**Hand-over after the visit: chilled dispenser for 5 litre beer kegs**

The customer sells party kegs by mail. Buyers finish a keg over several days, and it goes warm and flat. He wants a countertop dispenser that keeps one keg cold and pours from it. 30,000 a year, middle price: it must look good on a kitchen worktop, but cost counts.

- **Place:** under wall cupboards 457 mm above the worktop; it may be pulled forward to load. At most 300 mm wide, 450 mm deep and 6 kg empty.
- **Kegs:** mostly 172 mm over the rolled seams and 280 mm high; some brands run from 165 to 175 and from 250 to 285. Seams are 5 mm high and stand out 2 mm; the bung hole is 25 mm. A keg must never see more than 3 bar.
- **Gas:** his 16 g CO2 cartridges, 22 x 88 mm, plain 8.6 mm neck, 57 bar at 20 °C. Pressure set by hand from off to at least 1 bar. A loaded machine may stand in a 40 °C room.
- **Cold:** hold a chilled keg at 5 °C in a 25 °C kitchen, temperature set and shown. 120 V, two-blade socket, at most 75 W.
- **Pouring:** glasses up to 210 mm tall, half a litre within a minute, one hand, at most 20 N at the handle. With the cabinet held, the handle must survive 40 N against its end stop.
- **Changing a keg:** no tools; at most 15 N to release whatever holds the machine shut.
- **Mess:** catch a quarter litre of drips. Liquid inside must be let out at the front without tilting the machine.

The maker builds small appliances, mostly moulded plastic and pressed sheet. He has no refrigerant filling line, and assembly is by hand with screwdrivers, so parts should go together in plain straight moves.

The designer's answer:

**Where everything stands**

Height decides the layout. Letting beer run from the keg's foot by gravity needs a 24 mm tray, a 210 mm glass and a 280 mm keg on top of each other: 514 mm under a 457 mm cupboard. So the keg stands low, gas pushes the beer up a spear, and the tap sits at the cabinet's top edge. The spout's mouth is at 261 mm, 237 mm above the tray's cover.

A compressor needs a refrigerant line that the maker lacks. One about 130 mm high under the keg would also put the keg's top at 418 mm, and I need 71 mm above that for lid, regulator and knob: 489 mm. A Peltier stack is flatter. Fan, heat sink, module and cold block bring the keg's floor to 78 mm, its top to 358 mm and the knob's top to 429.5 mm. The upright tap handle is highest, at 436 mm.

The cabinet is round, 272 mm across. An ABS base and top rim are joined by a front panel and a rear cover, with two 0.5 mm stainless skins between. The lid hinges at the back.

**Cold across a gap that varies**

Kegs differ by 10 mm in width, so a metal sleeve that touches one misses the next. I stand the keg in an aluminium well of 187 mm bore and let the user pour in 0.8 L of water, which bridges the gap whatever the keg. Run dry, it cools very slowly. The well is 3003 aluminium, 1.2 mm thick, deep drawn and anodised. Its flange rests on the rim, held down by six screws.

Foam about 24 mm thick surrounds it. With 0.035 W/mK and 20 K across it, the wall leaks 2π x 0.035 x 0.235 x 20 / ln(119.5/95) = 4.5 W. The floor, the lid and the front, where the foam is flattened to about 10 mm behind the controls, add to that; I allow 10 W. A 40 mm module rated 50 W sits between a 10 mm aluminium block and an extruded sink. The sink's sixteen fins, 19.5 mm deep and 150 mm long, give 0.09 m² of side. A 92 mm fan blows through them from below. Two screws in nylon bushes clamp the stack, so little heat returns along them. A thermal cut-out at 70 °C guards against a stopped fan.

The water leaves through a sump in the well's floor, a hose and a nozzle in the front panel, shut by a rubber bung on a small flap.

**57 bar above a tin keg**

A cartridge upright beside the well would need a 30 mm holder in the 41 mm between well and skin, which leaves only 11 mm for foam there. I lay it in the lid, with the regulator behind it. The holder is glass-filled nylon and unscrews by hand through an opening in the lid's liner. The gas thrusts the cartridge against the holder's end with 5.7 MPa x 58 mm² = 331 N, so a closed ring ties the holder's three posts together there.

The regulator is a brass body with a 3 mm ball on a PTFE seat, a nitrile diaphragm and a spring under the knob. Three turns load the spring to 49 N. The valve spring takes 10 N of that and gas on the ball 7.6 N; over about 288 mm² of diaphragm the rest balances 1.1 bar. As the cartridge empties, the ball's share fades and the pressure creeps up to about 1.35 bar. If the valve sticks open, a 0.15 mm jet limits the gas and a 2 bar safety valve lets it go.

At 1.1 bar the gas lifts the 25 mm bung with 54 N, and with twice that when the safety valve blows. Friction in a rubber bung is a poor thing to trust with this, so the acetal spear head has a bridge with two claws that snap under the keg's seam. Beer and gas tubes push into couplings on the head: self-sealing for beer, plain for gas, so that the safety valve guards the keg too.

**A tap split at the lid's seam**

A tap wholly on the lid would drag the beer tube through the lid's swing. One wholly on the rim would need the tube threaded through a closed neck. I split it: the lower shell, plated zinc, is screwed to the rim and carries valve, spout and lever; the upper shell, plated ABS, rises with the lid and bares the tube for cleaning.

The valve is a 10 mm acetal plug in a silicone seat, with a 3.6 mm cross hole. The side lever turns it 70°, which moves the hole 6.1 mm round the plug and leaves about 2.5 mm of land when shut. There is no return spring; friction holds the lever.

The lid's catch is one ABS leaf, 40 x 3 mm, with two hooks and a tab under the tap. I chose it to spare the parts and handwork of a separate slide and spring; its friction outweighs that. The hooks must move 2.7 mm at 72 mm above the leaf's root, with the push at 37 mm; with I = 90 mm⁴ and E = 2,200 MPa that takes 13 N before friction.

**Making and assembling 30,000**

At this volume each large plastic part earns its own mould. Most open and shut plainly, with draft and 2.5 mm walls; the lid needs slides for the slots of its steel bands, and front panel and rear cover need pins for their screw holes. Base, panels and terminal cover are ABS V0, as they surround the mains supply. Lever, lower tap shell and bonnet are die-cast zinc, the wet and high-pressure valve parts are moulded or turned. Supply, fan, module, cut-out, couplings, safety valve, tubes and screws are bought.

Well, foam and cooling stack are built onto the rim. The rear cover follows, then the drain hose while the sides are open, then the front panel with board and catch. The skins slide up from below and the base, with fan, supply and toes, shuts them in. Tap, lid with its regulator, hinge pin and tray come last.

**Against the brief**

- Size: met; 272 mm wide, 425 mm deep from tray to rear toe, about 446 mm with the handle pulled, and 436 mm high.
- Mass: estimated 5.4 kg, to be weighed.
- Kegs: missed in part. The head clears the liner by 6.8 mm over a 280 mm keg and by 1.8 mm over a 285 mm one; a lid 5 mm lower wouldn't shut over the taller. But the claws suit seams of about 172 mm only, and must slide to suit 165 to 175 mm. Shorter kegs rely on a soft spear tip that bends aside; to be tested.
- Gas setting: missed in a 40 °C room, otherwise to be tested. I calculate off to 1.1 bar with a full cartridge at 20 °C, little more than the 1 bar asked, and a hotter one gives less: at 138 bar the ball takes 18 N, which leaves (49 - 10 - 18)/288 = 0.073 N/mm², or 0.7 bar. The main spring must reach about 60 N instead of 49 N; that gives 1.1 bar there and about 1.7 bar as the cartridge empties, still below the safety valve's 2 bar.
- 3 bar limit: to be tested. A lying cartridge can send liquid, which passes the jet faster than gas. At 40 °C and about 138 bar a 0.4 mm jet would pass up to 0.126 mm² x 144 g/s per mm² = 18 g/s, while I estimate 3.5 g/s through the safety valve at 2.2 bar. The 0.15 mm jet passes at most 0.018 x 144 = 2.6 g/s, and at 20 °C still 0.24 g/s of gas, three times what pouring takes. A non-return coupling would trap the beer's own gas, about 5 bar if saturated at 5 °C and warmed to 40 °C; through the plain one it reaches the same safety valve. With the cartridge out, the jet holds the keg's loss to about 0.01 g/s. Whether foam climbs the gas tube and fouls the valve is to be tested too. So is whether dry ice blocks it, as liquid CO2 let down to 2 bar turns partly to snow.
- 40 °C room: to be tested. The holder's thrust rises to an estimated 800 N, and socket and regulator need the same proof.
- 5 °C in a 25 °C kitchen: to be tested.
- Temperature set and shown: missed. The front panel has two buttons and a window; the display behind them, and the control circuit that reads the probe and switches module and fan, are still to be designed.
- Power: met, 62 W at 120 V from a double-insulated supply with a two-blade plug. Even its full 60 W output stays within the 75 W allowed at 80% efficiency, which such supplies exceed.
- Glass: met, 237 mm of room.
- Flow: to be tested. The squeezed seat narrows its ports below 3.6 mm; I still expect 1.2 L/min at 0.4 bar.
- Handle force and pouring with one hand: to be tested. With an empty keg the cabinet weighs about 63 N without its toes, its front feet reach 110 mm forward and the grip's top is 436 mm up, so on its feet alone about 16 N would tip it, less than the 20 N allowed. A strip of stainless steel, 36 x 3 mm, therefore reaches under the tray as a toe, 240 mm forward: 63 x 240/436 = 35 N. With all that weight on its tip it sees 63 x 126/54 = 147 MPa, and 304 steel yields at about 205 MPa. The tray's floor stands 5 mm up to clear it.
- 40 N on the handle: the lever's stem sees about 23 MPa in bending and its hollow journal about 21 MPa in shear, which die-cast zinc bears, as it yields above 200 MPa; the stop, at nearly 1 kN, and the tap's seat on the rim are to be tested.
- Catch: missed. Friction from the gasket's push raises 13 N to an estimated 18 to 32 N, unless a hand rests on the lid. A nearly empty keg floats in its water, pushes up on the lid and adds to this. A sprung, pivoted catch must replace the leaf; with a thumb arm twice the hook arm, friction falls from 19 N to 5 N, which leaves 10 N for its spring and the floating keg's share; to be tested. This catch, the sliding claws, the stronger main spring and the display with its circuit aren't in the model yet; all four hold up its release.
- Tool-free keg change: met. The lid opens 100° and rests there; with the gas off, a pull at the safety valve must vent the keg before fingers free the couplings and claws. On the feet alone, with an empty keg, an estimated 6 N at its edge would tip the cabinet backward, and 6 - 13 x 110/580 = 3.5 N once keg and water are out. A second toe, 175 mm back, makes that 3.5 + 50 x 65/580 = 9 N.
- Drips: met; 199 cm² x 1.6 cm = 0.32 L, with the floor raised over the toe.
- Draining at the front: met, but 0.8 L fills the tray two and a half times, and its cover must come off first.
- Price: not costed; parts, moulds and hand assembly must be priced before release.

design.py (build123d, millimetres) builds the pieces and their assembly, and ends with product, the parts list, where each made piece names the folder of its shop programs. Part 1 of 3:

FILE: design.py
"""Countertop dispenser for 5 litre kegs: Peltier cooled, CO2 driven, with a rotary tap."""
import math
from functools import cache

from build123d import *


# Cabinet. Bearings are degrees from the front, toward +x.
R, WALL, DRAFT = 136, 2.5, 1
FRONT_Y, FRONT_R = -128, 500  # the gently bowed front
FOOT_H, PLINTH_R, DECK_Z, SKIN_Z = 8, 122, 28, 31
FLOOR_Z = FOOT_H + WALL
SEAM_Z, SEAM = 316, 1
RIM_Z, RIM_TOP = 309.5, SEAM_Z - SEAM / 2
RIM_DECK = RIM_Z + WALL
FEET = [(x, y) for x in (-30, 30) for y in (-102, 102)] + [(-106, 0), (106, 0)]
TOE_W, TOE_T, TOE_Z = 36, 3, 1
TOES = [(-44, -240, (-52, -90)), (68, 175, (76, 94))]  # inner end, tip and screws, along y; they keep the cabinet from tipping
FRONT_SCREWS, REAR_SCREWS = [(-50, -118), (50, -118)], [(-57, 116.7), (57, 116.7)]
BOSS_H, PILOT_D, PILOT_ENDS = 13.5, 2.8, (SKIN_Z + 11.5, RIM_Z - 11.5)
SKIN_T, SKIN_BEARING, SKIN_HALF = 0.5, 87.5, 59.1
SKIN_LAND, SKIN_BEND, SKIN_LEG = 1, 0.5, 3.5
SKIN_H = RIM_Z - SKIN_Z - 0.2
FRONT_EDGE, REAR_EDGE = 27.4, 147.6  # where the panels meet the skins
VENT_W, VENT_H, VENT_PITCH, VENT_COUNT, VENT_ROWS = 4, 32, 7.5, 14, (70, 106, 142)
CORD_Z = 42
GATE_Y, GATE_W, GATE_T = R - 1, 8, 1.5  # the rear cover's gate, on the inner side of its lower edge

# Front panel
DISPLAY_Z, DISPLAY_Y = 182, -122
BUTTON_Z, BUTTON_X, BUTTON_L, BUTTON_H = 156, 11.2, 15, 10.5
BOARD_Y, BOARD_Z, BOARD_W, BOARD_H, BOARD_T = -113, 160, 76, 84, 1.6
BOARD_HOLES = [(x, z) for x in (-32, 32) for z in (-12, 36)]
SWITCH_H, BUTTON_STEM, BUTTON_LIP = 7, 5.7, 0.9
PLUGS_Z, PLUGS = -29, {"supply": (21, 3.96), "module": (8, 3.96), "fan": (-12, 2.5), "sensor": (-24, 2)}  # on the board: x of pin 1, pitch
POCKET_W, POCKET_Z, POCKET_TOP, POCKET_Y = 24, 36.5, 93, -116.3
FLAP_W, FLAP_H, FLAP_HUB, FLAP_OPEN = 22.5, 35, 6, 103.5
FLAP_AT, FLAP_BORE, DRAIN_Z, DRAIN_Y = (0, -122.5, 45), 1.97, 58, -123.5
THROAT_D, THROAT_L, SPIGOT_D, SPIGOT_L, BUNG_PEG = 5.6, 1.5, 9.4, 12, (3.1, 5)
TAB_Z, TAB_W, TAB_T = 285.5, 16, 3
COLLAR_PAD_Z, ROOF_Z, RIB_T, RIBS_X = 293.5, 208, 1.8, (-22, -12.2, 12.2, 22)
LATCH_Y, LATCH_T, LATCH_FOOT, LATCH_ROOT, LATCH_SWING = -119, 3, 236, 250, 3.7
LATCH_SCREWS, HOOK_X, HOOK_W, HOOK_H, HOOK_POINT = [(-10, 243), (10, 243)], 28, 7, 13, 5
HOOK_LEAD = 2.2  # the ramp runs on so far into the hooks' tips, as the lid's ledge comes down on an arc

# Lid
LID_Z, LID_R, LID_DRAFT = SEAM_Z + SEAM / 2, 135.3, 0.75
EAVE_Z, SHOULDER_Z, SHOULDER_R, HUMP_Z = 376, 407, 83, 418.5
DOME = [(-140, 76, 377.5, 26), (-100, 68, 395, 30), (-60, 64, 406, 34), (-20, 58, 412, 36), (20, 46, 413, 34), (52, 24, 409, 24)]  # y, half width, crown, half height
BAND_Z, BAND_H = 321.5, 46
HINGE_AT, HINGE_PIN, LID_OPEN, CHEEK_T, CHEEK_X = (0, 143, SEAM_Z), 4, 100, 4, 23.7
CHEEK_UP, CHEEK_DOWN = 50, 66  # the cheeks run out so far from the hinge, on the lid and on the rear cover
LINER_Z, LINER_R, CEILING_Z = 320, 96, 376  # clears the spear head on a keg 285 high
LINER_TOP = LINER_Z + WALL
POST_R, POST_Z = 108, 371
POSTS = [(POST_R * math.sin(math.radians(a)), -POST_R * math.cos(math.radians(a))) for a in (60, 120, 240, 300)]
GASKET_R, GASKET_Y, GASKET_W, GASKET_T, GASKET_GAP = 120.5, -108.8, 4.6, 4, 12.5
BAY_W, BAY_FRONT, BAY_BACK = 76, -48, 86  # the opening under the cartridge holder

# Tap, about the point where the lever's axis crosses the barrel's
TAP_AT = (0, -155, SEAM_Z)
BARREL_R, NOSE_Y, COLLAR_R, NECK_R, TAIL_Y, SHELL_Z = 16, -25, 25, 12, 43, 0.15
HUB_R, HUB_X, HUB_END, JOURNAL_R = 9.5, 23.5, 49, 5.8
LID_PLAY = 0.8  # more room round the upper shell, which rides on the lid
STEM_X, STEM_TOP, GRIP_H, TAP_OPEN = 42, 62.5, 57.5, 70
SPOUT_Y, SPOUT_Z, SPOUT_L = -14, -30, 25
EAR_SCREWS = [(-17, 37.5), (17, 37.5)]
EARS = [(x, TAP_AT[1] + y) for x, y in EAR_SCREWS]
PLUG_D, SEAT_X, SEAT_W, SEAT_L, BEER_BORE = 10, 8, 14, 15, 3.6
SEAT_MOUTH = (11.6, 1.5)  # across, deep: keeps the seat off the scar of the plug's gate
STOP_X, STOP_END, STOP_Y = 8.3, 18, 4.5  # the lug under the lever's journal, and the walls that it meets
STUD_D, STUD_PITCH, STUD_IN = 9.525, 1.5875, 19  # 3/8-16 UNC, the standard tap handle thread
STUD_HOLE, SPOUT_HOLE = (STUD_D, STUD_IN + 2.5, 8, STUD_IN + 5), (8, 18, 7, 20)  # thread, its length, drill, its depth
STEM_CORE, GRIP_CORE, SPOUT_CORE = (7.7, 56, 1.2), (7.7, GRIP_H - 10, 0.6), (6.8, 3 - SPOUT_Z - WALL, 0.6)  # across, deep, draft

# Cooling stack, from the floor up
STACK_Y = 20
FAN_S, FAN_T, FAN_P = 92, 25, 82.5
FAN_HOLES = [(x * FAN_P / 2, y * FAN_P / 2) for x in (-1, 1) for y in (-1, 1)]
SINK_Z, SINK_W, SINK_L, SINK_H, SINK_BASE, FIN_PITCH, FINS = 37.5, 102, 150, 25.5, 6, 5.8, 7
MODULE_Z, MODULE_S, MODULE_T = SINK_Z + SINK_H, 40, 4
BLOCK_Z, BLOCK_W, BLOCK_L, BLOCK_T = MODULE_Z + MODULE_T, 45, 74, 10
CLAMP_HOLES, BLOCK_HOLES = [(0, -28), (0, 28)], [(x, y) for x in (-15, 15) for y in (-28, 28)]
SENSOR_X, SENSOR_Y, SENSOR_W, SENSOR_L, SENSOR_T, LEAD_X = -62, -46, 5, 14, 3, 17  # the probe reads the water, far from the cold block
CUTOUT_Y, CUTOUT_Z, CUTOUT_PITCH = 30, 11, 24
WELL_Z, WELL_R, WELL_T, WELL_FLANGE, WELL_CORNER, WELL_LIP = BLOCK_Z + BLOCK_T, 93.5, 1.2, 107, 6, 4
WELL_FLOOR = WELL_Z + WELL_T
WELL_SCREWS = [(102.5, 0), (51, 89), (-51, 89), (-102.5, 0), *[(x, -101) for x, _ in EARS]]
OUTLET_Y, JACKET_R, JACKET_TOP = -62, 122, 299
SUMP_D, SUMP_FLAT, SUMP_H = 42, 24, 3.6
OUTLET_Z = WELL_Z - SUMP_H
SUPPLY_AT, SUPPLY_HOLES = (79, 0, 19), [(-17, -49), (17, 49)]
SUPPLY_L, SUPPLY_H, SUPPLY_FOOT, MAINS_X = 87, 33.5, 3, -6
HOOD_AT, HOOD_W, HOOD_L, HOOD_H, HOOD_T = (MAINS_X, SUPPLY_L / 2 + 6, SUPPLY_FOOT), 32, 28, SUPPLY_H - SUPPLY_FOOT + 0.1, 2

# Keg and spear
KEG_R, KEG_H, CHIME, BUNG_D, SEAM_W, SEAM_H = 86, 280, 8, 25, 2, 5  # 5 litre keg: 172 over its rolled seams, bung hole 25
BUNG_Z = WELL_FLOOR + KEG_H - CHIME + 0.5
HEAD_Z, HEAD_D, HEAD_L, PORT_Z, GAS_PORT_Y = BUNG_Z + 2.5, 19, 16, 11, 6.1
BEER_FACE, GAS_FACE, COUPLING_L, COUPLING_BOSS, COUPLING_PITCH, COUPLING_HOLE = -12, 15, 24.5, 14, 0.907, (9.73, 7, 8.8, 9)  # G1/8
BRIDGE_W, BRIDGE_H, BRIDGE_T, CLAW = 16, 16, 2.2, 1.6  # the gas lifts the bung with 54 N at 1.1 bar, and 110 N when the safety valve blows
SPEAR_D, SPEAR_WALL, SPEAR_L, SPEAR_KNURL = 6, 1, 190, (-9, -14)
TIP_L, TIP_ON, TIP_MITRE = 85, 12, 30
TUBE_Y, TUBE_BEND = -101.5, 21

# Regulator, about the point where the cartridge's axis crosses the knob's
GAS_AT = (0, 104, 392.5)
GAS_S, GAS_FRONT, GAS_FOOT, GAS_JOINT, GAS_DECK, GAS_SHOULDER, GAS_TOP = 32, -17.5, -14, 10, 14.2, 14.8, 27
GAS_MIDDLE = GAS_FRONT + GAS_S / 2
CHAMBER_D, CHAMBER_Z, DIAPHRAGM_D, DIAPHRAGM_T, PISTON_D, PISTON_T, STROKE = 23, 6, 29, 0.8, 15, 1.5, 0.6
BONNET_Z = GAS_JOINT + 0.75 * DIAPHRAGM_T
SPRING_Z = BONNET_Z + 1
SEAT_D, SEAT_GRIP, SEAT_BORE, SEAT_Z, SEAT_T, BALL_R = 4, 0.08, 1.3, 2.5, 2, 1.5
BALL_Z = SEAT_Z - math.sqrt(BALL_R ** 2 - SEAT_BORE ** 2 / 4)
PORT_X, GAS_SCREWS, BONNET_SCREWS = 8.5, [(8, -12), (0, 9.5)], [(x, y) for x in (-13, 13) for y in (-11, 11)]
INLET_HOLE, PORT_HOLE, FOOT_HOLE, BONNET_HOLE = (8, 11, 7, 12.5), (5, 6, 4.2, GAS_JOINT - GAS_FOOT), (3, 7, 2.5, 9), (2.5, 7, 2.05, 8.5)  # thread, its length, drill, its depth
KNOB_D, KNOB_TOP, KNOB_FLUTES, KNOB_PITCH, KNOB_TURNS, KNOB_THREAD = 26, 37, 36, 1.5, 3, 12.7
KNOB_Z = GAS_SHOULDER + KNOB_TURNS * KNOB_PITCH
SOCKET_L, SOCKET_FLOOR, SOCKET_THREAD, NECK_BORE, CARTRIDGE_L = 16, 6, 10, 8.8, 88  # for a 16 g cartridge, 22 x 88, plain neck 8.6
JET_D, JET_L, FILTER_D, FILTER_L = 0.15, 1, 2.5, 8  # passes less liquid CO2 at 40 °C than the safety valve lets go
HOLDER_Z, HOLDER_THREAD, FINGER_Z, FINGER_L, FINGER_W, FINGERS = 1, 10, 14, 17, 8, 3
HOLDER_END = SOCKET_FLOOR + CARTRIDGE_L - HOLDER_Z
HOLDER_TOP = HOLDER_END + 3  # a ring beyond the cartridge's end ties the three posts together against the gas's thrust

# Drip tray
TRAY_Y, TRAY_R, TRAY_H, COVER_R, COVER_T, COVER_Z = -134, 116, 24.5, 103, 0.6, 23.4
TRAY_FLOOR = 7.2  # leaves room for the front toe
BEAD_W, BEAD_H, BEAD_PITCH, BEAD_ROWS, DRIP_Y = 2, 0.8, 9, 10, -39

UP = (Align.CENTER, Align.CENTER, Align.MIN)
FORE, AFT, RIGHT, LEFT, DOWN = Rot(90, 0, 0), Rot(-90, 0, 0), Rot(0, 90, 0), Rot(0, -90, 0), Rot(180, 0, 0)  # turn +z that way
CUT, KEEP = Mode.SUBTRACT, Mode.INTERSECT


def peg(d, h, draft=DRAFT, mode=Mode.ADD):
    """A round boss or hole that narrows from d over h; downward if h is negative."""
    turn = (180 * (h < 0), 0, 0)
    if draft:
        Cone(d / 2, d / 2 - abs(h) * math.tan(math.radians(draft)), abs(h), rotation=turn, align=UP, mode=mode)
    else:
        Cylinder(d / 2, abs(h), rotation=turn, align=UP, mode=mode)


def pad(length, width, h, r=0, draft=DRAFT, mode=Mode.ADD):
    """The same with a rectangular foot, its corners rounded by r."""
    with BuildPart() as body:
        for z in (0, h):
            less = abs(z) * math.tan(math.radians(draft))
            with BuildSketch(Plane.XY.offset(z)):
                RectangleRounded(length - 2 * less, width - 2 * less, max(r - less, r / 2)) if r else Rectangle(length - 2 * less, width - 2 * less)
        loft(ruled=True)
    add(body.part, mode=mode)


def turned(*points, bearings=None, rounds=(), mode=Mode.ADD):
    """Points (r, z) revolved about z, all round or between two bearings; rounds: (index, radius)."""
    with BuildPart() as body:
        with BuildSketch(Plane.XZ) as section:
            Polygon(*points, align=None)
            for k, radius in rounds:
                fillet(section.vertices().sort_by_distance((*points[k], 0))[0], radius)
        revolve(axis=Axis.Z, revolution_arc=bearings[1] - bearings[0] if bearings else 360)
    add(body.part, rotation=(0, 0, bearings[0] - 90 if bearings else 0), mode=mode)


def ring(r0, r1, z0, z1, bearings=None, mode=Mode.ADD):
    turned((r0, z0), (r1, z0), (r1, z1), (r0, z1), bearings=bearings, mode=mode)


def tapped(d, length, drill, depth):
    """Cuts a blind threaded hole along z, with the drill's point."""
    turned((0, 0), (d / 2, 0), (d / 2, length), (drill / 2, length), (drill / 2, depth), (0, depth + 0.3 * drill), mode=CUT)


def column(inset, z0, z1, mode=Mode.ADD):
    """The cabinet's plan, so far inside its skin."""
    with BuildSketch(Plane.XY.offset(z0)) as plan:
        Circle(R - inset)
        with Locations((0, FRONT_Y + FRONT_R)):
            Circle(FRONT_R - inset, mode=KEEP)
    extrude(plan.sketch, z1 - z0, mode=mode)


def behind_front(z0, z1):
    """Cuts away what the front panel takes up."""
    with BuildPart() as room:
        ring(100, R + 5, z0, z1, (-FRONT_EDGE - 0.1, FRONT_EDGE + 0.1))
        column(WALL + 0.2, z0 - 1, z1 + 1, CUT)
    add(room.part, mode=CUT)


def skin_ribs(z, h):
    """The two ribs that the skins lie on and hook round."""
    for side in (-SKIN_BEARING, SKIN_BEARING):
        turned((R - 2.6, z), (R - 0.65, z), (R - 0.75, z + h), (R - 2.4, z + h), bearings=(side - SKIN_HALF - 0.52, side + SKIN_HALF + 0.52))


def panel_bosses(screws, way):
    """An upright screw boss at each corner of a panel, and a rib between them; way: outward along y."""
    for x, y in screws:
        with BuildPart() as lugs:
            with Locations(Pos(x, y + way * 10, 0) * (FORE if way > 0 else AFT)):
                with Locations(*[(0, way * z) for z in (SKIN_Z + BOSS_H / 2, RIM_Z - BOSS_H / 2)]):
                    pad(7.6, BOSS_H + 0.15, 13.8, draft=0.6)
            with BuildSketch(Plane.XY.offset(SKIN_Z + 2)):
                Polygon((x - 0.6, y - way * 2), (x + 0.6, y - way * 2), (x + 0.85, y + way * 10), (x - 0.85, y + way * 10), align=None)
            extrude(amount=RIM_Z - SKIN_Z - 4, dir=(0, 0, 1))
            column(WALL / 2, SKIN_Z, RIM_Z, KEEP)
        add(lugs.part)
    for z, mouth in zip(PILOT_ENDS, (SKIN_Z, RIM_Z)):
        with Locations(*[(x, y, z) for x, y in screws]):
            peg(PILOT_D, mouth - z, 0, CUT)


# ---- Cabinet

def make_base():
    with BuildPart() as base:
        turned((0, FOOT_H), (PLINTH_R - 0.5, FOOT_H), (PLINTH_R, DECK_Z), (R, DECK_Z), (R, SKIN_Z), (PLINTH_R - WALL, SKIN_Z),
               (PLINTH_R - WALL - 0.5, FLOOR_Z), (0, FLOOR_Z), rounds=[(1, 4), (3, 1), (6, 1.5)])
        behind_front(DECK_Z - 1, SKIN_Z + 1)
        skin_ribs(SKIN_Z, 6)
        with Locations(*[(SUPPLY_AT[0] + x, y, FLOOR_Z) for x, y in SUPPLY_HOLES]):
            peg(7, SUPPLY_AT[2] - FLOOR_Z)
            peg(2.3, 10, 0, CUT)
        for _, tip, screws in TOES:  # bosses and a rib that bear on each toe
            with Locations(*[(0, y, FOOT_H) for y in screws]):
                peg(8, TOE_Z + TOE_T - FOOT_H)
            with Locations(*[(0, y, FLOOR_Z) for y in screws]):
                peg(7, 5)
            with Locations((0, math.copysign(112, tip), FOOT_H)):
                pad(30, 3, TOE_Z + TOE_T - FOOT_H)
            with Locations(*[(0, y, TOE_Z + TOE_T) for y in screws]):
                peg(2.3, 10, 0, CUT)
        with BuildSketch(Plane.XY.offset(FOOT_H)):  # air inlet under the fan
            with Locations((0, STACK_Y)):
                with GridLocations(6.5, 43, 13, 2):
                    Rectangle(4.5, 40.5)
                Circle(44, mode=KEEP)
                with Locations(*FAN_HOLES):
                    Circle(2.9)
        extrude(amount=WALL, mode=CUT)
        with Locations(*[(x, y, DECK_Z) for x, y in FRONT_SCREWS + REAR_SCREWS]):
            peg(3.8, SKIN_Z - DECK_Z, 0, CUT)
        with Locations((0, GATE_Y - GATE_T, SKIN_Z)):  # room for the scar of the rear cover's gate
            pad(GATE_W + 3, 2 * GATE_T + 0.6, -0.8, 0.5, mode=CUT)
    return base.part


def make_toe(end, tip, screws):
    """A flat steel strip under the base, countersunk from below."""
    with BuildPart() as toe:
        with Locations((0, (end + tip) / 2, 0)):
            pad(TOE_W, abs(tip - end), TOE_T, 4, 0)
        with Locations(*[(0, y, 0) for y in screws]):
            turned((0, 0), (3.1, 0), (1.6, 1.5), (1.6, TOE_T), (0, TOE_T), mode=CUT)
    return toe.part


def display_recess(grow=0):
    with BuildPart() as recess:
        for y, w, h, r in ((FRONT_Y - 1, 43.2, 31, 6), (DISPLAY_Y - 1 + min(grow, 1), 30, 19, 2)):
            with BuildSketch(Plane.XZ.offset(-y)):
                with Locations((0, DISPLAY_Z)):
                    RectangleRounded(w + 2 * grow, h + 2 * grow, r + grow)
        loft()
    return recess.part


def drain_pocket(grow=0):
    with BuildPart() as pocket:
        with BuildSketch(Plane.XZ.offset(-FRONT_Y + 1)) as outline:
            with Locations((0, (POCKET_Z + POCKET_TOP) / 2)):
                Rectangle(POCKET_W + 2 * grow, POCKET_TOP - POCKET_Z + 2 * grow)
            fillet(outline.vertices().group_by(Axis.Y)[-1], POCKET_W / 2 - 0.5 + grow)
            fillet(outline.vertices().group_by(Axis.Y)[0], 3 + grow)
        extrude(amount=FRONT_Y - 1 - POCKET_Y - grow, taper=0.6)
    return pocket.part


def triangle(grow=0):
    """A button's outline, pointing to +x from its centre of area."""
    with BuildSketch() as outline:
        Polygon((-BUTTON_L / 3, -BUTTON_H / 2), (BUTTON_L * 2 / 3 + 1, 0), (-BUTTON_L / 3, BUTTON_H / 2), align=None)
        fillet(outline.vertices(), 0.5)
        if grow:
            offset(amount=grow)
    return outline.sketch

def make_front_panel():
    with BuildPart() as panel:
        with BuildPart():
            add([display_recess(3), drain_pocket(2.2)])
            with Locations(*[Pos(x, FRONT_Y, BOARD_Z + z) * AFT for x, z in BOARD_HOLES]):
                peg(6.8, BOARD_Y - FRONT_Y)
            with Locations(*[Pos(x, FRONT_Y, z) * AFT for x, z in LATCH_SCREWS]):
                peg(6.8, LATCH_Y - FRONT_Y)
            with Locations(*[Pos(x, FRONT_Y, (ROOF_Z + RIM_Z) / 2 - 0.2) * AFT for x in RIBS_X]):  # ribs behind the tap's collar
                pad(RIB_T, RIM_Z - ROOF_Z, LATCH_Y - 0.6 - FRONT_Y, draft=0.6)
            with Locations(Pos(0, FRONT_Y, COLLAR_PAD_Z) * AFT):
                pad(2 * RIBS_X[-1], RIB_T, LATCH_Y - 1 - FRONT_Y, draft=0.6)
            with Locations(Pos(0, FRONT_Y, ROOF_Z) * AFT):  # keeps spills off the board
                pad(BOARD_W + 8, RIB_T, BOARD_Y + 3 - FRONT_Y, draft=0.6)
            column(WALL / 2, DECK_Z, RIM_TOP, KEEP)
        with BuildPart():
            column(0, DECK_Z, RIM_TOP)
            column(WALL, DECK_Z, RIM_TOP, CUT)
            ring(100, R + 5, DECK_Z, RIM_TOP, (-FRONT_EDGE, FRONT_EDGE), KEEP)
        panel_bosses(FRONT_SCREWS, -1)
        add([display_recess(), drain_pocket()], mode=CUT)
        with Locations(Pos(0, FRONT_Y + 1, COLLAR_PAD_Z) * FORE):
            pad(14, 4, 1.53, draft=0)  # the tap's collar bears on this
        with Locations(Pos(0, DISPLAY_Y - 1, DISPLAY_Z) * AFT):
            pad(30, 19, 2, 2, 0, CUT)
        with Locations(Pos(0, POCKET_Y + 1, DRAIN_Z) * AFT):  # the drain's nozzle, and the spigot for its hose
            mouth = DRAIN_Y - POCKET_Y - 1
            peg(11, mouth)
            peg(SPIGOT_D, SPIGOT_L, 0.6)
            turned((0, mouth), (THROAT_D / 2 + 0.3, mouth), (THROAT_D / 2, mouth + 0.4), (THROAT_D / 2, mouth + THROAT_L), (3.3, mouth + THROAT_L + 0.4), (3.5, SPIGOT_L), (0, SPIGOT_L), mode=CUT)
        with Locations((0, FLAP_AT[1] - 1.1, FLAP_AT[2])):  # bearings for the flap's pin
            with Locations((-POCKET_W / 2 - 1.2, 0), (POCKET_W / 2 + 1.2, 0)):
                Box(3.2, 12, 2.2, align=(Align.CENTER, Align.MIN, Align.CENTER), mode=CUT)
        with BuildSketch(Plane.XZ.offset(-FRONT_Y + 1)):
            with Locations(Location((BUTTON_X, BUTTON_Z)), Location((-BUTTON_X, BUTTON_Z), 180)):
                add(triangle(0.3))
            with Locations((0, SEAM_Z)):
                Circle(NECK_R + 0.2)
            with Locations((0, TAB_Z + TAB_T / 2 + 0.3)):
                Rectangle(TAB_W + 0.6, TAB_T + 1.6)
        extrude(amount=-5, mode=CUT)
        with Locations(*[Pos(x, BOARD_Y, BOARD_Z + z) * FORE for x, z in BOARD_HOLES]):
            peg(2.3, 11, 0, CUT)
        with Locations(*[Pos(x, LATCH_Y, z) * FORE for x, z in LATCH_SCREWS]):
            peg(2.3, 7.5, 0, CUT)
    return panel.part

def make_rear_cover():
    y, z = HINGE_AT[1:]
    with BuildPart() as cover:
        ring(R - WALL, R, SKIN_Z, RIM_Z, (REAR_EDGE, 360 - REAR_EDGE))
        panel_bosses(REAR_SCREWS, 1)
        with BuildPart():  # hinge cheeks; the open lid rests on their tails
            with BuildSketch(Plane.YZ) as cheek:
                Polygon((132.5, z - CHEEK_DOWN), (y + 16, z - 2), (y + 16, z + 7), (y - 7, z + 7), (y - 7, RIM_Z - 0.2), (132.5, RIM_Z - 0.2), align=None)
                fillet(cheek.vertices().sort_by_distance((y - 7, z + 7, 0))[0], 7)
                with Locations((y, z)):
                    Circle(HINGE_PIN / 2 + 0.1, mode=CUT)
            extrude(amount=30, both=True)
            with BuildPart(mode=KEEP):
                with Locations(*[Pos(x, 132, z) * AFT for x in (-CHEEK_X, CHEEK_X)]):
                    pad(CHEEK_T + 0.2, 2 * CHEEK_DOWN, 30, draft=0.6)
        roots = cover.edges(Select.NEW).filter_by(lambda e: abs(math.hypot(e.center().X, e.center().Y) - R) < 0.01)
        fillet(roots.filter_by(lambda e: e.length > CHEEK_DOWN / 2), WALL / 2)
        with BuildSketch(Plane.XZ.offset(-R - 1)):
            with Locations(*[(0, row) for row in VENT_ROWS]):
                with GridLocations(VENT_PITCH, 0, VENT_COUNT, 1):
                    SlotOverall(VENT_H, VENT_W, rotation=90)
        extrude(amount=15, mode=CUT)
        with Locations(Pos(0, R - 0.3, CORD_Z) * AFT):
            peg(17, 1, 0, CUT)
        with BuildSketch(Plane.XZ.offset(-R)):  # for a strain relief bushing, 12.7 x 11.4
            with Locations((0, CORD_Z)):
                Circle(6.35)
                Rectangle(13, 11.4, mode=KEEP)
        extrude(amount=4, mode=CUT)
    return cover.part


def make_rim():
    inner = WELL_R + WELL_T + WELL_LIP
    with BuildPart() as rim:
        turned((inner, RIM_DECK), (inner - 2.8, JACKET_TOP + 8), (inner - 2.6, JACKET_TOP), (inner - 0.8, JACKET_TOP), (inner - 0.6, JACKET_TOP + 7.5), (inner + 1, RIM_Z),
               (R, RIM_Z), (R - 0.1, RIM_TOP), (R - WALL, RIM_TOP), (R - WALL - 0.1, RIM_DECK), rounds=[(7, 0.8)])
        behind_front(RIM_Z - 1, RIM_TOP + 1)
        skin_ribs(RIM_Z, -10)
        with Locations(*[(x, y, RIM_Z) for x, y in WELL_SCREWS + EARS]):
            peg(7, -8.5)
        with Locations(*[(x, y + 8, RIM_Z) for x, y in EARS]):
            pad(2, 11, -8.5)  # webs that tie the tap's ears to the well's flange
        with Locations((0, TAP_AT[1] + TAIL_Y + 1.5, RIM_Z)):
            pad(2 * EARS[1][0], 2, -8)  # shuts the tap's neck off from the fan's warm air
        with Locations(*[(x, y, RIM_DECK) for x, y in WELL_SCREWS + EARS]):
            peg(2.3, -9.5, 0, CUT)
        with Locations(*[(x, y, RIM_DECK) for x, y in FRONT_SCREWS + REAR_SCREWS]):
            peg(3.8, -WALL, 0, CUT)
        with BuildSketch(Plane.XY.offset(RIM_Z)):  # ways for the tap's neck and the latch
            with Locations((-HOOK_X, LATCH_Y + 7), (HOOK_X, LATCH_Y + 7)):
                Rectangle(HOOK_W + 1, 20, align=(Align.CENTER, Align.MAX))
            with Locations((0, TAP_AT[1] + TAIL_Y + 0.3)):
                Rectangle(2 * NECK_R - 0.8, 20, align=(Align.CENTER, Align.MAX))
        extrude(amount=10, mode=CUT)
    return rim.part


def wrap(radius, height):
    """Stainless sheet rolled about z, its middle toward +x and both ends folded in."""
    with BuildPart() as sheet:
        with BuildSketch():
            with BuildLine():
                arc = CenterArc((0, 0), radius + SKIN_T / 2, -SKIN_HALF, 2 * SKIN_HALF)
                for end, way in ((1, 1), (0, -1)):
                    land = Line(arc @ end, arc @ end + (arc % end) * way * SKIN_LAND)
                    fold = JernArc(land @ 1, land % 1, SKIN_BEND + SKIN_T / 2, way * 90)
                    Line(fold @ 1, fold @ 1 + (fold % 1) * SKIN_LEG)
            trace(line_width=SKIN_T)
        extrude(amount=height, dir=(0, 0, 1))
    return sheet.part


def make_skin():
    return wrap(R - SKIN_T, SKIN_H)


def make_band():
    return wrap(LID_R, BAND_H)


def seal_line(width, gap):
    """The gasket's way round the well: in front it runs straight, behind the latch's slots, up to the tap's neck."""
    with BuildSketch() as line:
        for grow, mode in ((width / 2, Mode.ADD), (-width / 2, CUT)):
            with BuildSketch(mode=mode) as plan:
                Circle(GASKET_R + grow)
                with Locations((0, GASKET_Y - grow)):
                    Rectangle(2 * R, 2 * R, align=(Align.CENTER, Align.MIN), mode=KEEP)
                fillet(plan.vertices().group_by(Axis.Y)[0], 30 + grow)
        Rectangle(2 * gap, R, align=(Align.CENTER, Align.MAX), mode=CUT)
    return line.sketch


def make_gasket():
    with BuildPart() as gasket:
        extrude(seal_line(GASKET_W, GASKET_GAP), GASKET_T)
    return gasket.part


# ---- Lid

def dome(inset):
    with BuildPart() as body:
        for y, half, crown, high in DOME:
            with BuildSketch(Plane.XZ.offset(-y + inset * (y == DOME[-1][0]))):
                with Locations((0, crown - high)):
                    Ellipse(half - inset, high - 1.05 * inset, rotation=180)
        loft()
    return body.part


@cache
def lid_form(inset=0):
    """The lid as a solid, so far inside its skin: a blunt cone, scooped out round a dome, with a crest and a hump."""
    drop, low = 1.15 * inset, LID_Z - inset
    with BuildPart() as scoop:
        for rise, a, b in ((-16, 58, 90), (4, 97, 127), (40, 101, 131)):
            with BuildSketch(Plane(Pos(0, -22, 397.5 - drop) * Rot(11.7, 0, 0)).offset(rise)):
                Ellipse(a, b)
        loft(ruled=True)
        split(bisect_by=Plane(Pos(0, -125, 375 - drop) * Rot(8.2, 0, 0)))
    with BuildPart() as crest:
        with Locations((0, 0, 3)):
            add(dome(inset))
        with BuildPart(mode=KEEP):
            with BuildSketch(Plane.XY.offset(EAVE_Z)):
                with Locations((0, -121)):
                    Circle(29 - inset)
            extrude(amount=30, taper=3)
        split(bisect_by=Plane(Pos(0, -122.5 + inset, EAVE_Z) * Rot(-100, 0, 0)))
    with BuildPart() as form:
        turned((0, low), (LID_R + 0.3 - inset, low), (LID_R + 0.3 - inset, EAVE_Z - 0.6 - 0.55 * inset), (SHOULDER_R - 0.3 * inset, SHOULDER_Z - inset), (0, SHOULDER_Z - inset),
               rounds=[(2, 6 - inset), (3, 6 - inset)])
        add(scoop.part, mode=CUT)
        add([dome(inset), crest.part])
        with BuildPart() as hump:
            for z, front, back, half in ((EAVE_Z, -16, 125, 28), (HUMP_Z - inset, 38, 121.5, 23)):
                with BuildSketch(Plane.XY.offset(z)):
                    with Locations((0, (front + back) / 2)):
                        RectangleRounded(2 * (half - inset), back - front - 2 * inset, 9 - inset)
            loft()
            fillet(hump.faces().sort_by(Axis.Z)[-1].edges(), 3 - inset)
        with Locations((0, 0, LID_Z - 10)):
            lean = 10 * math.tan(math.radians(LID_DRAFT))
            peg(2 * (LID_R + lean - inset), 120, LID_DRAFT, KEEP)
            with Locations(Pos(0, FRONT_Y + FRONT_R) * Rot(0, 0, 90)):
                peg(2 * (FRONT_R + lean - inset), 120, LID_DRAFT, KEEP)
    return form.part


def band_slots(reach=0, mode=Mode.ADD):
    """The four slots that the bands' folded ends hook into."""
    for bearing, way, shift in ((SKIN_BEARING - SKIN_HALF, -1, 3), (SKIN_BEARING + SKIN_HALF, 1, 3.4)):
        x, y = LID_R * math.sin(math.radians(bearing)), -LID_R * math.cos(math.radians(bearing))
        with Locations(*[Pos(side * (x - shift + 0.5), y + way * (4 + reach), BAND_Z + BAND_H / 2) * (FORE if way > 0 else AFT) for side in (-1, 1)]):
            pad(3.6, BAND_H + 0.4, 9 + reach, draft=0, mode=mode)


def make_lid():
    y, z = HINGE_AT[1:]
    with BuildPart() as lid:
        add(lid_form())
        with BuildPart(mode=CUT):
            add(lid_form(WALL))
            with Locations(*[(px, py, POST_Z + 30) for px, py in POSTS]):
                peg(7.8, -30, mode=CUT)
        with Locations(*[(px, py, POST_Z) for px, py in POSTS]):
            peg(2.8, 14, 0, CUT)
        with BuildPart():  # hinge cheeks
            with BuildSketch(Plane.YZ):
                with Locations((y, z)):
                    Circle(5.5)
                Polygon((131.2, LID_Z), (y + 4.2, LID_Z), (y + 4.2, z + 3.5), (131.2, z + CHEEK_UP), align=None)
                with Locations((y, z)):
                    Circle(HINGE_PIN / 2 + 0.1, mode=CUT)
            extrude(amount=40, both=True)
            with BuildPart(mode=KEEP):
                with Locations(*[(side * (CHEEK_X + CHEEK_T + 0.3), y, z - 6) for side in (-1, 1)]):
                    pad(CHEEK_T + 0.1, 40, CHEEK_UP + 9, draft=0.6)
        with BuildPart(mode=CUT):  # the badge's recess in the crest
            with Locations((0, -118, EAVE_Z)):
                peg(42, 30, -3)
            split(bisect_by=Plane(Pos(0, -117, EAVE_Z) * Rot(-85, 0, 0)))
            with Locations((0, 0, 2)):
                add(dome(0), mode=CUT)
        with Locations(Pos(0, FRONT_Y - 1, SEAM_Z) * AFT):
            peg(2 * NECK_R + 0.4, 6, 0, CUT)
        with Locations((0, GAS_AT[1], HUMP_Z)):
            peg(KNOB_D + 0.8, -4, 0, CUT)
        band_slots(mode=CUT)
    return lid.part


def liner_cup(inset):
    """The room over the keg, with a bay for the beer tube in front and one under the regulator."""
    with BuildPart() as cup:
        with Locations((0, 0, LINER_Z - inset)):
            peg(2 * (LINER_R - inset), CEILING_Z + WALL - LINER_Z)
            with Locations((0, 4)):
                pad(36 - 2 * inset, 232 - 2 * inset, CEILING_Z + WALL - LINER_Z, 10 - inset)
        with Locations(*[(x, y, LINER_Z - inset) for x, y in POSTS]):
            peg(14 - 2 * inset, POST_Z - LINER_Z)
    return cup.part


def make_liner():
    lip = RIM_DECK + 0.65 * GASKET_T
    with BuildPart() as liner:
        column(R - LID_R + WALL + 0.3, LINER_Z, LINER_TOP)
        add(liner_cup(0))
        add(liner_cup(WALL), mode=CUT)
        with BuildSketch(Plane.XY.offset(LINER_Z)):
            add(seal_line(2, GASKET_GAP + 1))
        extrude(amount=lip - LINER_Z, taper=DRAFT)
        with Locations(*[(x, y, LINER_TOP) for x, y in EARS]):
            peg(7, 8.5)
        with Locations(*[(x, y, LINER_Z) for x, y in EARS]):
            peg(2.3, 9.5, 0, CUT)
        with Locations(*[(x, y, POST_Z) for x, y in POSTS]):
            peg(3.8, -WALL, 0, CUT)
        with Locations(Pos(0, FRONT_Y, SEAM_Z) * AFT):
            peg(2 * NECK_R + 0.4, 24, 0, CUT)
        with Locations(*[(x, LATCH_Y + 4.3, LINER_Z) for x in (-HOOK_X, HOOK_X)]):
            pad(HOOK_W + 1, 9.2, WALL, draft=0, mode=CUT)
        with BuildSketch(Plane.XY.offset(CEILING_Z)):
            with Locations((0, (BAY_FRONT + BAY_BACK) / 2)):
                RectangleRounded(BAY_W, BAY_BACK - BAY_FRONT, 12)  # the holder comes out through this, with its cartridge
            with Locations((PORT_X, GAS_AT[1])):
                Circle(5)
            with Locations((-PORT_X, GAS_AT[1] - 12)):
                SlotCenterToCenter(24, 10, rotation=90)
            with Locations(*[(x, GAS_AT[1] + y) for x, y in GAS_SCREWS]):
                Circle(1.7)
        extrude(amount=WALL, mode=CUT)
    return liner.part


def make_lid_foam():
    with BuildPart() as foam:
        turned((LINER_R + 0.3, LINER_TOP), (129, LINER_TOP), (128.2, POST_Z), (LINER_R + 1.1, POST_Z), bearings=(24, 156), rounds=[(2, 3), (3, 3)])
        with Locations(*[(x, y, LINER_TOP) for x, y in POSTS[:2]]):
            peg(14.6, POST_Z - LINER_TOP, mode=CUT)
    return foam.part


def make_crown_foam():  # fills the lid over the keg, round the cartridge holder
    with BuildPart() as foam:
        with Locations((0, 0, -0.3)):
            add(lid_form(WALL))
        with Locations((0, 0, CEILING_Z + WALL)):
            peg(2 * LINER_R + 8, 45, 1.5, KEEP)
            with Locations((0, 70)):
                pad(BAY_W, 200, 45, 12, -1.5, CUT)
            with Locations((-88, -84), (88, -84)):  # the lid is too low here
                pad(80, 80, 45, 8, -1.5, CUT)
    return foam.part


def hook_lead(mode=Mode.ADD):
    """The wedge that the lead-in takes off the front of both hooks' tips."""
    point = LINER_TOP + HOOK_H - HOOK_POINT
    with BuildSketch(Plane.YZ) as wedge:
        with Locations((LATCH_Y, point)):
            Polygon((0, 0), (HOOK_LEAD, HOOK_POINT), (HOOK_LEAD, HOOK_H), (0, HOOK_H), align=None)
    extrude(wedge.sketch, HOOK_X + HOOK_W, both=True, mode=mode)


def make_latch():
    top, barb = LINER_TOP + HOOK_H, LINER_TOP
    point = top - HOOK_POINT  # the pointed hooks centre the lid before the tap's shells meet
    with BuildPart() as latch:
        with BuildSketch(Plane.XZ.offset(-LATCH_Y)) as leaf:
            Polygon((0, LATCH_FOOT), (20, LATCH_FOOT), (20, TAB_Z - 6), (HOOK_X + HOOK_W / 2, TAB_Z - 2), (HOOK_X + HOOK_W / 2, point), (HOOK_X + 1, top), (HOOK_X - 1, top),
                    (HOOK_X - HOOK_W / 2, point), (HOOK_X - HOOK_W / 2, TAB_Z + 10), (0, TAB_Z + 10), align=None)
            mirror(about=Plane.YZ)
            fillet(leaf.vertices().filter_by(lambda v: v.Y < barb and abs(v.X) > 1), 2)
            with Locations(*LATCH_SCREWS):
                Circle(1.6, mode=CUT)
        extrude(amount=LATCH_T, dir=(0, 1, 0))
        with BuildSketch(*[Plane.YZ.offset(x) for x in (-HOOK_X, HOOK_X)]):
            Polygon((LATCH_Y - 3, barb), (LATCH_Y, barb), (LATCH_Y, point), (LATCH_Y - 3, barb + 1), align=None)  # square underneath, so a pull on the lid can't push it aside
        extrude(amount=HOOK_W / 2, both=True)
        hook_lead(CUT)
        with Locations(Pos(0, LATCH_Y, TAB_Z + TAB_T / 2) * FORE):
            pad(TAB_W, TAB_T, LATCH_Y - FRONT_Y + 6, 0.6, 0.6)
    return latch.part


# ---- Tap

def tap_form(inset=0):
    """Barrel, collar, neck and side boss, whole."""
    face = FRONT_Y - TAP_AT[1] - 0.1
    with BuildPart() as form:
        with Locations(AFT):
            if inset:
                turned((0, NOSE_Y - 1), (BARREL_R - inset, NOSE_Y - 1), (BARREL_R - inset, face - inset - 0.4), (NECK_R - 1.75 * inset, face - inset), (NECK_R - 1.75 * inset, TAIL_Y + 1), (0, TAIL_Y + 1))
            else:
                turned((0, NOSE_Y), (BARREL_R, NOSE_Y), (BARREL_R, face - 5.5), (19.5, face - 4.8), (COLLAR_R, face - 2.5), (COLLAR_R, face - 1.1), (NECK_R, face), (NECK_R, TAIL_Y), (0, TAIL_Y),
                       rounds=[(2, 1.5), (3, 2), (4, 0.8)])
        with Locations(RIGHT):
            peg(2 * (HUB_R - inset / 2 * (HUB_R - JOURNAL_R - 0.15)), HUB_X + inset, 0)
    return form.part


def tap_half():
    """The half below the seam, with the ears that hold it."""
    with BuildPart() as shell:
        add(tap_form())
        split(bisect_by=Plane(Pos(0, TAIL_Y) * Rot(90 - DRAFT, 0, 0)))
        with Locations((0, TAIL_Y - 6, 0)):
            pad(45, 12, RIM_DECK - SEAM_Z, 2)
        split(bisect_by=Plane.XY.offset(-SHELL_Z), keep=Keep.BOTTOM)
        add(tap_form(2), mode=CUT)
        with Locations(*[(x, y, -SHELL_Z) for x, y in EAR_SCREWS]):
            CounterSinkHole(1.6, 3.1, 5, 90)
    return shell.part


def make_tap_lower():
    with BuildPart() as shell:
        add(tap_half())
        with BuildPart():
            with Locations((0, SPOUT_Y, -9)):
                peg(17.5, SPOUT_Z + 9)
            with Locations((0, 22, -9)):
                pad(18, 9.4, TAB_Z + 4.8 - SEAM_Z + 9, 1.5)
            add(tap_form(1), mode=CUT)
        with BuildPart():  # the lever's saddle
            with Locations((14, 0, -12)):
                pad(5.4, 22, 12 - SHELL_Z)
            with Locations(Pos(0, NOSE_Y, 0) * AFT):
                peg(2 * BARREL_R - 2, 50, 0, KEEP)
            with Locations(RIGHT):
                peg(2 * JOURNAL_R + 0.3, HUB_X, 0, CUT)
        with BuildSketch(Plane.YZ.offset(STOP_X)):  # the lug swings in this slot, and holds the lever in by its end
            Trapezoid(2 * STOP_Y + 0.25, 9, 90 - DRAFT, rotation=180, align=(Align.CENTER, Align.MIN))
            Circle(8, mode=KEEP)
        extrude(amount=STOP_END + 0.3 - STOP_X, mode=CUT)
        with Locations((0, SPOUT_Y, -9)):
            peg(13.2, SPOUT_Z + WALL + 9, mode=CUT)
            peg(8.4, SPOUT_Z + 9, 0, CUT)
        with Locations((0, 21.7, -9)):
            pad(14, 4.6, -14.5, 1, mode=CUT)
    return shell.part


def make_tap_upper():
    with BuildPart() as shell:
        add(mirror(tap_half(), Plane.XY, mode=Mode.PRIVATE))
        split(bisect_by=Plane(Pos(0, NOSE_Y + LID_PLAY) * Rot(-90 - DRAFT, 0, 0)))
        with Locations(Pos(0, NOSE_Y) * AFT):
            turned((0, 0), (BARREL_R - 2 + LID_PLAY, 0), (BARREL_R - 2 + LID_PLAY, 4), (BARREL_R - 2.5, 5), (0, 5), mode=CUT)
        with Locations(RIGHT):
            peg(2 * (JOURNAL_R + LID_PLAY), HUB_X, 0, CUT)
            ring(0, HUB_R + 1, HUB_X - LID_PLAY, HUB_X, mode=CUT)
    return shell.part


def make_nose_cap():
    with BuildPart() as cap:
        with BuildSketch(Plane.XZ) as section:
            with BuildLine():
                Polyline((0, 3), (10, 2.4), (12.3, 1.8), (12.4, -3), (BARREL_R - 2.05, -3), (BARREL_R - 2.05, 0), (BARREL_R + 0.3, 0), (BARREL_R + 0.25, 3.6))
                TangentArc((0, 5.2), (BARREL_R + 0.25, 3.6), tangent=(1, 0))
                Line((0, 5.2), (0, 3))
            make_face()
            fillet(section.vertices().sort_by_distance((BARREL_R, 3.6, 0))[0], 1.2)
        revolve(axis=Axis.Z)
    return cap.part


SPOUT = [(3.4, 19), (4, 18.4), (4, 2), (3.3, 2), (3.3, 0), (11, 0), (11, -2), (6, -2), (5.7, -SPOUT_L + 0.4), (5.3, -SPOUT_L)]  # M8 x 1
SPOUT_BORE, SPOUT_KEY, KEY_DEPTH, KEY_PILOT = 4.5, 5.05, 6, (5.1, 7.5)  # for a 5 mm hexagon key, ISO 2936; pilot: across, deep

def make_spout():
    d, deep = KEY_PILOT
    with BuildPart() as spout:
        turned((SPOUT_BORE / 2, SPOUT[0][1]), *SPOUT, (SPOUT_BORE / 2, -SPOUT_L))
        with BuildSketch(Plane.XY.offset(-SPOUT_L)):  # a socket in the mouth for the hexagon key that tightens it
            RegularPolygon(SPOUT_KEY / 2, 6, major_radius=False)
        extrude(amount=KEY_DEPTH, mode=CUT)
        with Locations((0, 0, -SPOUT_L)):
            turned((0, 0), (d / 2, 0), (d / 2, deep), (0, deep + 0.3 * d), mode=CUT)
    return spout.part


def key(play, x0, x1, mode=Mode.ADD):
    """The tapered shank with a flat that joins plug and lever."""
    with BuildSketch(Plane.YZ.offset(x0)) as section:
        Circle(4.3 + play)
        with Locations((0, 3.2 + play)):
            Rectangle(12, 5, align=(Align.CENTER, Align.MIN), mode=CUT)
    extrude(section.sketch, x1 - x0, taper=1.2, mode=mode)


def make_lever():
    with BuildPart() as lever:
        with Locations(RIGHT):
            turned((0, STOP_END), (JOURNAL_R, STOP_END), (JOURNAL_R, HUB_X + 0.3), (HUB_R, HUB_X + 0.4), (HUB_R, HUB_END - 0.6), (0, HUB_END), rounds=[(3, 0.5), (4, 1)])
        for x, less in ((STOP_X, 0.1), (STOP_END, 0)):  # one flank of the lug stands upright at each end of the swing
            with BuildSketch(Plane.YZ.offset(x)) as journal:
                flank = STOP_Y - less
                apex = (-flank, -flank / math.tan(math.radians(TAP_OPEN / 2)))
                Polygon((-flank, 0), apex, tuple(Vector(flank, 0).rotate(Axis.Z, -TAP_OPEN))[:2], align=None)
                fillet(journal.vertices().sort_by_distance((*apex, 0))[0], 0.6)
                Circle(JOURNAL_R - less)
        loft(ruled=True)
        with BuildSketch(Plane.XZ.shift_origin((STEM_X, 0, 0))):
            with BuildLine():
                Polyline((0, STEM_TOP), (0, 0), (6.2, 0), (6.6, 19), (6.2, 19.4))
                ThreePointArc((6.2, 19.4), (6.5, 40), (8.4, STEM_TOP - 0.2))
                Line((8.4, STEM_TOP - 0.2), (7, STEM_TOP))
                Line((7, STEM_TOP), (0, STEM_TOP))
            make_face()
        revolve(axis=Axis((STEM_X, 0, 0), (0, 0, 1)))
        key(0.03, STOP_X, HUB_END - 3.5, CUT)
        with Locations(Pos(STEM_X, 0, STEM_TOP) * DOWN):
            peg(*STEM_CORE, CUT)
            tapped(*STUD_HOLE)
    return lever.part


def make_grip():
    with BuildPart() as grip:
        with BuildSketch(Plane.XZ) as section:
            with BuildLine():
                Polyline((0, GRIP_H), (0, 0), (10.2, 0))
                flank = TangentArc((10.2, 0), (15.4, GRIP_H - 16), tangent=(0.2, 1))
                Spline(flank @ 1, (10.8, GRIP_H - 3.8), (0, GRIP_H), tangents=[flank % 1, (-1, 0)])
            make_face()
            fillet(section.vertices().sort_by_distance((10.2, 0, 0))[0], 1)
        revolve(axis=Axis.Z)
        peg(*GRIP_CORE, CUT)
        tapped(*STUD_HOLE)
    return grip.part


def make_valve_body():
    foot = SPOUT_Z + WALL
    with BuildPart() as body:
        with Locations(RIGHT):
            pad(SEAT_W + 4.4, SEAT_W + 4.4, SEAT_X, 6)
            pad(SEAT_W + 4.4, SEAT_W + 4.4, -9, 6)
        with Locations((0, SPOUT_Y, 0)):
            turned((0, foot), (6, foot), (6, 5), (0, 5.3), rounds=[(2, 2)])
        with Locations(AFT):
            turned((0, 8), (3, 8), (2.85, 22.5), (2.4, 25), (0, 25))  # a seamless spigot; the ear clip holds the tube on it
        with Locations(Pos(SEAT_X, 0, 0) * LEFT):
            pad(SEAT_W + 0.2, SEAT_W + 0.2, SEAT_L, 4.1, 0.6, CUT)
        with Locations((0, SPOUT_Y, foot)):
            peg(*SPOUT_CORE, CUT)
            tapped(*SPOUT_HOLE)
        with Locations(Pos(0, SPOUT_Y, 0) * AFT):
            peg(BEER_BORE, 40, 0, CUT)
    return body.part

def make_valve_seat():  # squeezed between plug and body
    with BuildPart() as seat:
        with Locations(Pos(SEAT_X, 0, 0) * LEFT):
            pad(SEAT_W + 0.2, SEAT_W + 0.2, SEAT_L, 4.1, 0.6)
            peg(PLUG_D - 0.7, SEAT_L, 0, CUT)
            peg(*SEAT_MOUTH, 0, CUT)
        Cylinder(BEER_BORE / 2, 20, rotation=(90, 0, 0), mode=CUT)
    return seat.part


def make_valve_plug():
    with BuildPart() as plug:
        with Locations(Pos(STOP_X, 0, 0) * LEFT):
            peg(PLUG_D + 0.15, SEAT_L + 0.1, 0.6)
        chamfer(plug.edges().group_by(Axis.X)[0], 0.5)
        key(0, STOP_X, HUB_X + 4)
        Cylinder(BEER_BORE / 2, 20, rotation=(90 - TAP_OPEN, 0, 0), mode=CUT)
        with Locations(Pos(HUB_X + 4, 0, 0) * LEFT):
            peg(3.4, HUB_X + 0.5, 0.6, CUT)
        with Locations(Pos(STOP_X - SEAT_L - 0.1, 0, 0) * RIGHT):
            peg(5.5, 3.3, mode=CUT)
    return plug.part


# ---- Spear

def make_bung_seal():
    with BuildPart() as seal:
        turned((HEAD_D / 2 - 0.4, 2.5), (16, 2.5), (16, 0), (BUNG_D / 2 + 0.3, 0), (BUNG_D / 2 + 0.3, -5.2), (BUNG_D / 2 + 0.8, -5.2), (BUNG_D / 2 + 0.8, -6.5),
               (BUNG_D / 2 - 1, -10), (HEAD_D / 2 - 0.4, -10))  # its barb catches under the keg's neck
    return seal.part


def riser_bores():
    """The spear's seat, the beer's way up and the gas's way down."""
    with BuildPart() as bores:
        with Locations((0, 0, -HEAD_L)):
            peg(SPEAR_D - 0.08, HEAD_L - 1, 0)
            peg(4.6, HEAD_L + PORT_Z + 2.2, 0.6)
        with Locations((0, GAS_PORT_Y, 0)):
            peg(2.4, PORT_Z + 1.2, 0.6)
    return bores.part


def make_spear_head():
    """A plug with two ports, under a bridge whose claws snap under the keg's seam."""
    seam = WELL_FLOOR + KEG_H - SEAM_H - HEAD_Z
    leg, under = KEG_R + 0.4, BRIDGE_H - BRIDGE_T
    with BuildPart() as head:
        with BuildSketch(Plane.XZ):
            Polygon((0, 0.1), (50, 0.1), (76, 7), (77.5, under), (leg, under), (leg, seam), (KEG_R - CLAW, seam), (KEG_R - CLAW, seam - 1), (leg + 1, seam - 5.5),
                    (leg + 4.5, seam - 5.5), (leg + 4.5, seam - 3.7), (leg + BRIDGE_T, seam - 2.5), (leg + BRIDGE_T, BRIDGE_H), (0, BRIDGE_H), align=None)  # a finger under the lip frees the claw
            mirror(about=Plane.YZ)
        extrude(amount=BRIDGE_W / 2, both=True, taper=0.6)
        for side in (-1, 1):
            with BuildSketch(Plane.XZ.offset(side * BRIDGE_T / 2)):
                Polygon((0, BRIDGE_T), (49.7, BRIDGE_T), (74.2, 8.8), (75.2, under), (0, under), align=None)
                mirror(about=Plane.YZ)
            extrude(amount=side * BRIDGE_W / 2, taper=-0.6, mode=CUT)
        turned((0, 2.8), (15, 1.9), (15, 0), (HEAD_D / 2, 0), (HEAD_D / 2 - 0.15, 3 - HEAD_L), (HEAD_D / 2 - 0.7, -HEAD_L), (7.8, -HEAD_L), (7.5, 0.4), (4.6, 0.4), (4.3, -HEAD_L), (0, -HEAD_L))
        for turn, face, stem in ((FORE, BEER_FACE, 4.2), (AFT, GAS_FACE, 9)):
            with Locations(Pos(0, 0, PORT_Z / 2 + 0.5) * turn):
                pad(7.4, PORT_Z - 1, stem, draft=0.6)
            with Locations(Pos(0, 0, PORT_Z) * turn):
                peg(COUPLING_BOSS, abs(face))
                with Locations(Pos(0, 0, abs(face)) * DOWN):
                    tapped(*COUPLING_HOLE)
        add(riser_bores(), mode=CUT)
    return head.part


def make_spear():  # knurled where it enters the head
    with BuildPart() as spear:
        ring(SPEAR_D / 2 - SPEAR_WALL, SPEAR_D / 2, -SPEAR_L, 0)
    return spear.part


# ---- Regulator but for its knob

LEDGE_Z = GAS_JOINT - PISTON_T - STROKE
CHAMBER = [(CHAMBER_D / 2 + 0.3, GAS_JOINT), (CHAMBER_D / 2, GAS_JOINT - 0.4), (CHAMBER_D / 2, LEDGE_Z), (7, LEDGE_Z)]


def make_regulator_body():
    with BuildPart() as body:
        with Locations((0, GAS_MIDDLE, GAS_FOOT)):
            Box(GAS_S, GAS_S, GAS_JOINT - GAS_FOOT, align=UP)
        turned((0, GAS_FOOT), (2.5, GAS_FOOT), (2.5, GAS_FOOT + 8), (2.1, GAS_FOOT + 8), (2.1, SEAT_Z), (SEAT_D / 2, SEAT_Z), (SEAT_D / 2, SEAT_Z + SEAT_T), (0.75, SEAT_Z + SEAT_T),
               (0.75, CHAMBER_Z), (CHAMBER[-1][0], CHAMBER_Z), *CHAMBER[::-1], (0, GAS_JOINT), mode=CUT)
        with Locations(Pos(0, GAS_FRONT, 0) * AFT):  # inlet, M8 x 1
            tapped(*INLET_HOLE)
            peg(2.5, -GAS_FRONT, 0, CUT)
        with Locations((-PORT_X, 0, GAS_FOOT), (PORT_X, 0, GAS_FOOT)):  # outlet and safety valve, M5
            tapped(*PORT_HOLE)
        with Locations(*[(x, y, GAS_FOOT) for x, y in GAS_SCREWS]):
            tapped(*FOOT_HOLE)
        with Locations(*[Pos(x, y, GAS_JOINT) * DOWN for x, y in BONNET_SCREWS]):
            tapped(*BONNET_HOLE)
    return body.part


def make_ball_seat():  # pressed into the body; the gas holds it on its shoulder
    with BuildPart() as seat:
        ring(SEAT_BORE / 2, (SEAT_D + SEAT_GRIP) / 2, 0, SEAT_T)
    return seat.part


def make_diaphragm():
    with BuildPart() as diaphragm:
        ring(2.5, DIAPHRAGM_D / 2, 0, DIAPHRAGM_T)
    return diaphragm.part


BONNET = [(9, GAS_TOP), (10, GAS_TOP - 1), (10, GAS_SHOULDER + 3), (8.9, GAS_SHOULDER + 3), (8.9, GAS_SHOULDER), (12, GAS_SHOULDER)]  # M20 x 1.5
BONNET_BORE, BREATHER_D, BREATHER_Z = [(6.75, SPRING_Z + STROKE), (7.15, GAS_TOP)], 1.5, GAS_SHOULDER + 1.5


def make_bonnet():
    with BuildPart() as bonnet:
        with Locations((0, GAS_MIDDLE, BONNET_Z)):
            pad(GAS_S, GAS_S, GAS_DECK - BONNET_Z, 1.5, 1.5)
        turned((0, GAS_TOP), *BONNET, (12.6, GAS_DECK), (0, GAS_DECK))
        turned((0, BONNET_Z), (CHAMBER_D / 2 + 0.2, BONNET_Z), (CHAMBER_D / 2 - 0.2, SPRING_Z + STROKE), *BONNET_BORE, (0, GAS_TOP), rounds=[(2, 0.6)], mode=CUT)
        with Locations(*[(x, y, GAS_JOINT) for x, y in BONNET_SCREWS]):  # the feet centre the diaphragm and set its squeeze
            peg(4.6, BONNET_Z - GAS_JOINT, -5)
            peg(3, GAS_DECK - GAS_JOINT, 2, CUT)
        with Locations(Pos(0, 0, BREATHER_Z) * AFT):
            peg(BREATHER_D, 10, 0, CUT)
    return bonnet.part


SOCKET = [(3.4, -10.3), (4, -9.7), (4, -1.5), (3.3, -1.5), (3.3, 0), (12.1, 0), (13, 0.9), (13, SOCKET_THREAD - 0.9), (12.1, SOCKET_THREAD),
          (7.5, SOCKET_THREAD), (7.5, SOCKET_L - 1), (6.5, SOCKET_L)]  # M8 x 1 and M26 x 1.5
SOCKET_MOUTH = [(NECK_BORE / 2 + 0.8, SOCKET_L), (NECK_BORE / 2, SOCKET_L - 1.2), (NECK_BORE / 2, SOCKET_FLOOR + 0.5)]
SOCKET_GROOVE, GROOVE_D, NEEDLE_D, JET_Z = SOCKET_L - 4, 11.1, 4, SOCKET[0][1] + JET_L

FILTER_Z, SPANNER_X, SPANNER_D = JET_Z + 0.3 * FILTER_D, 9.7, 3
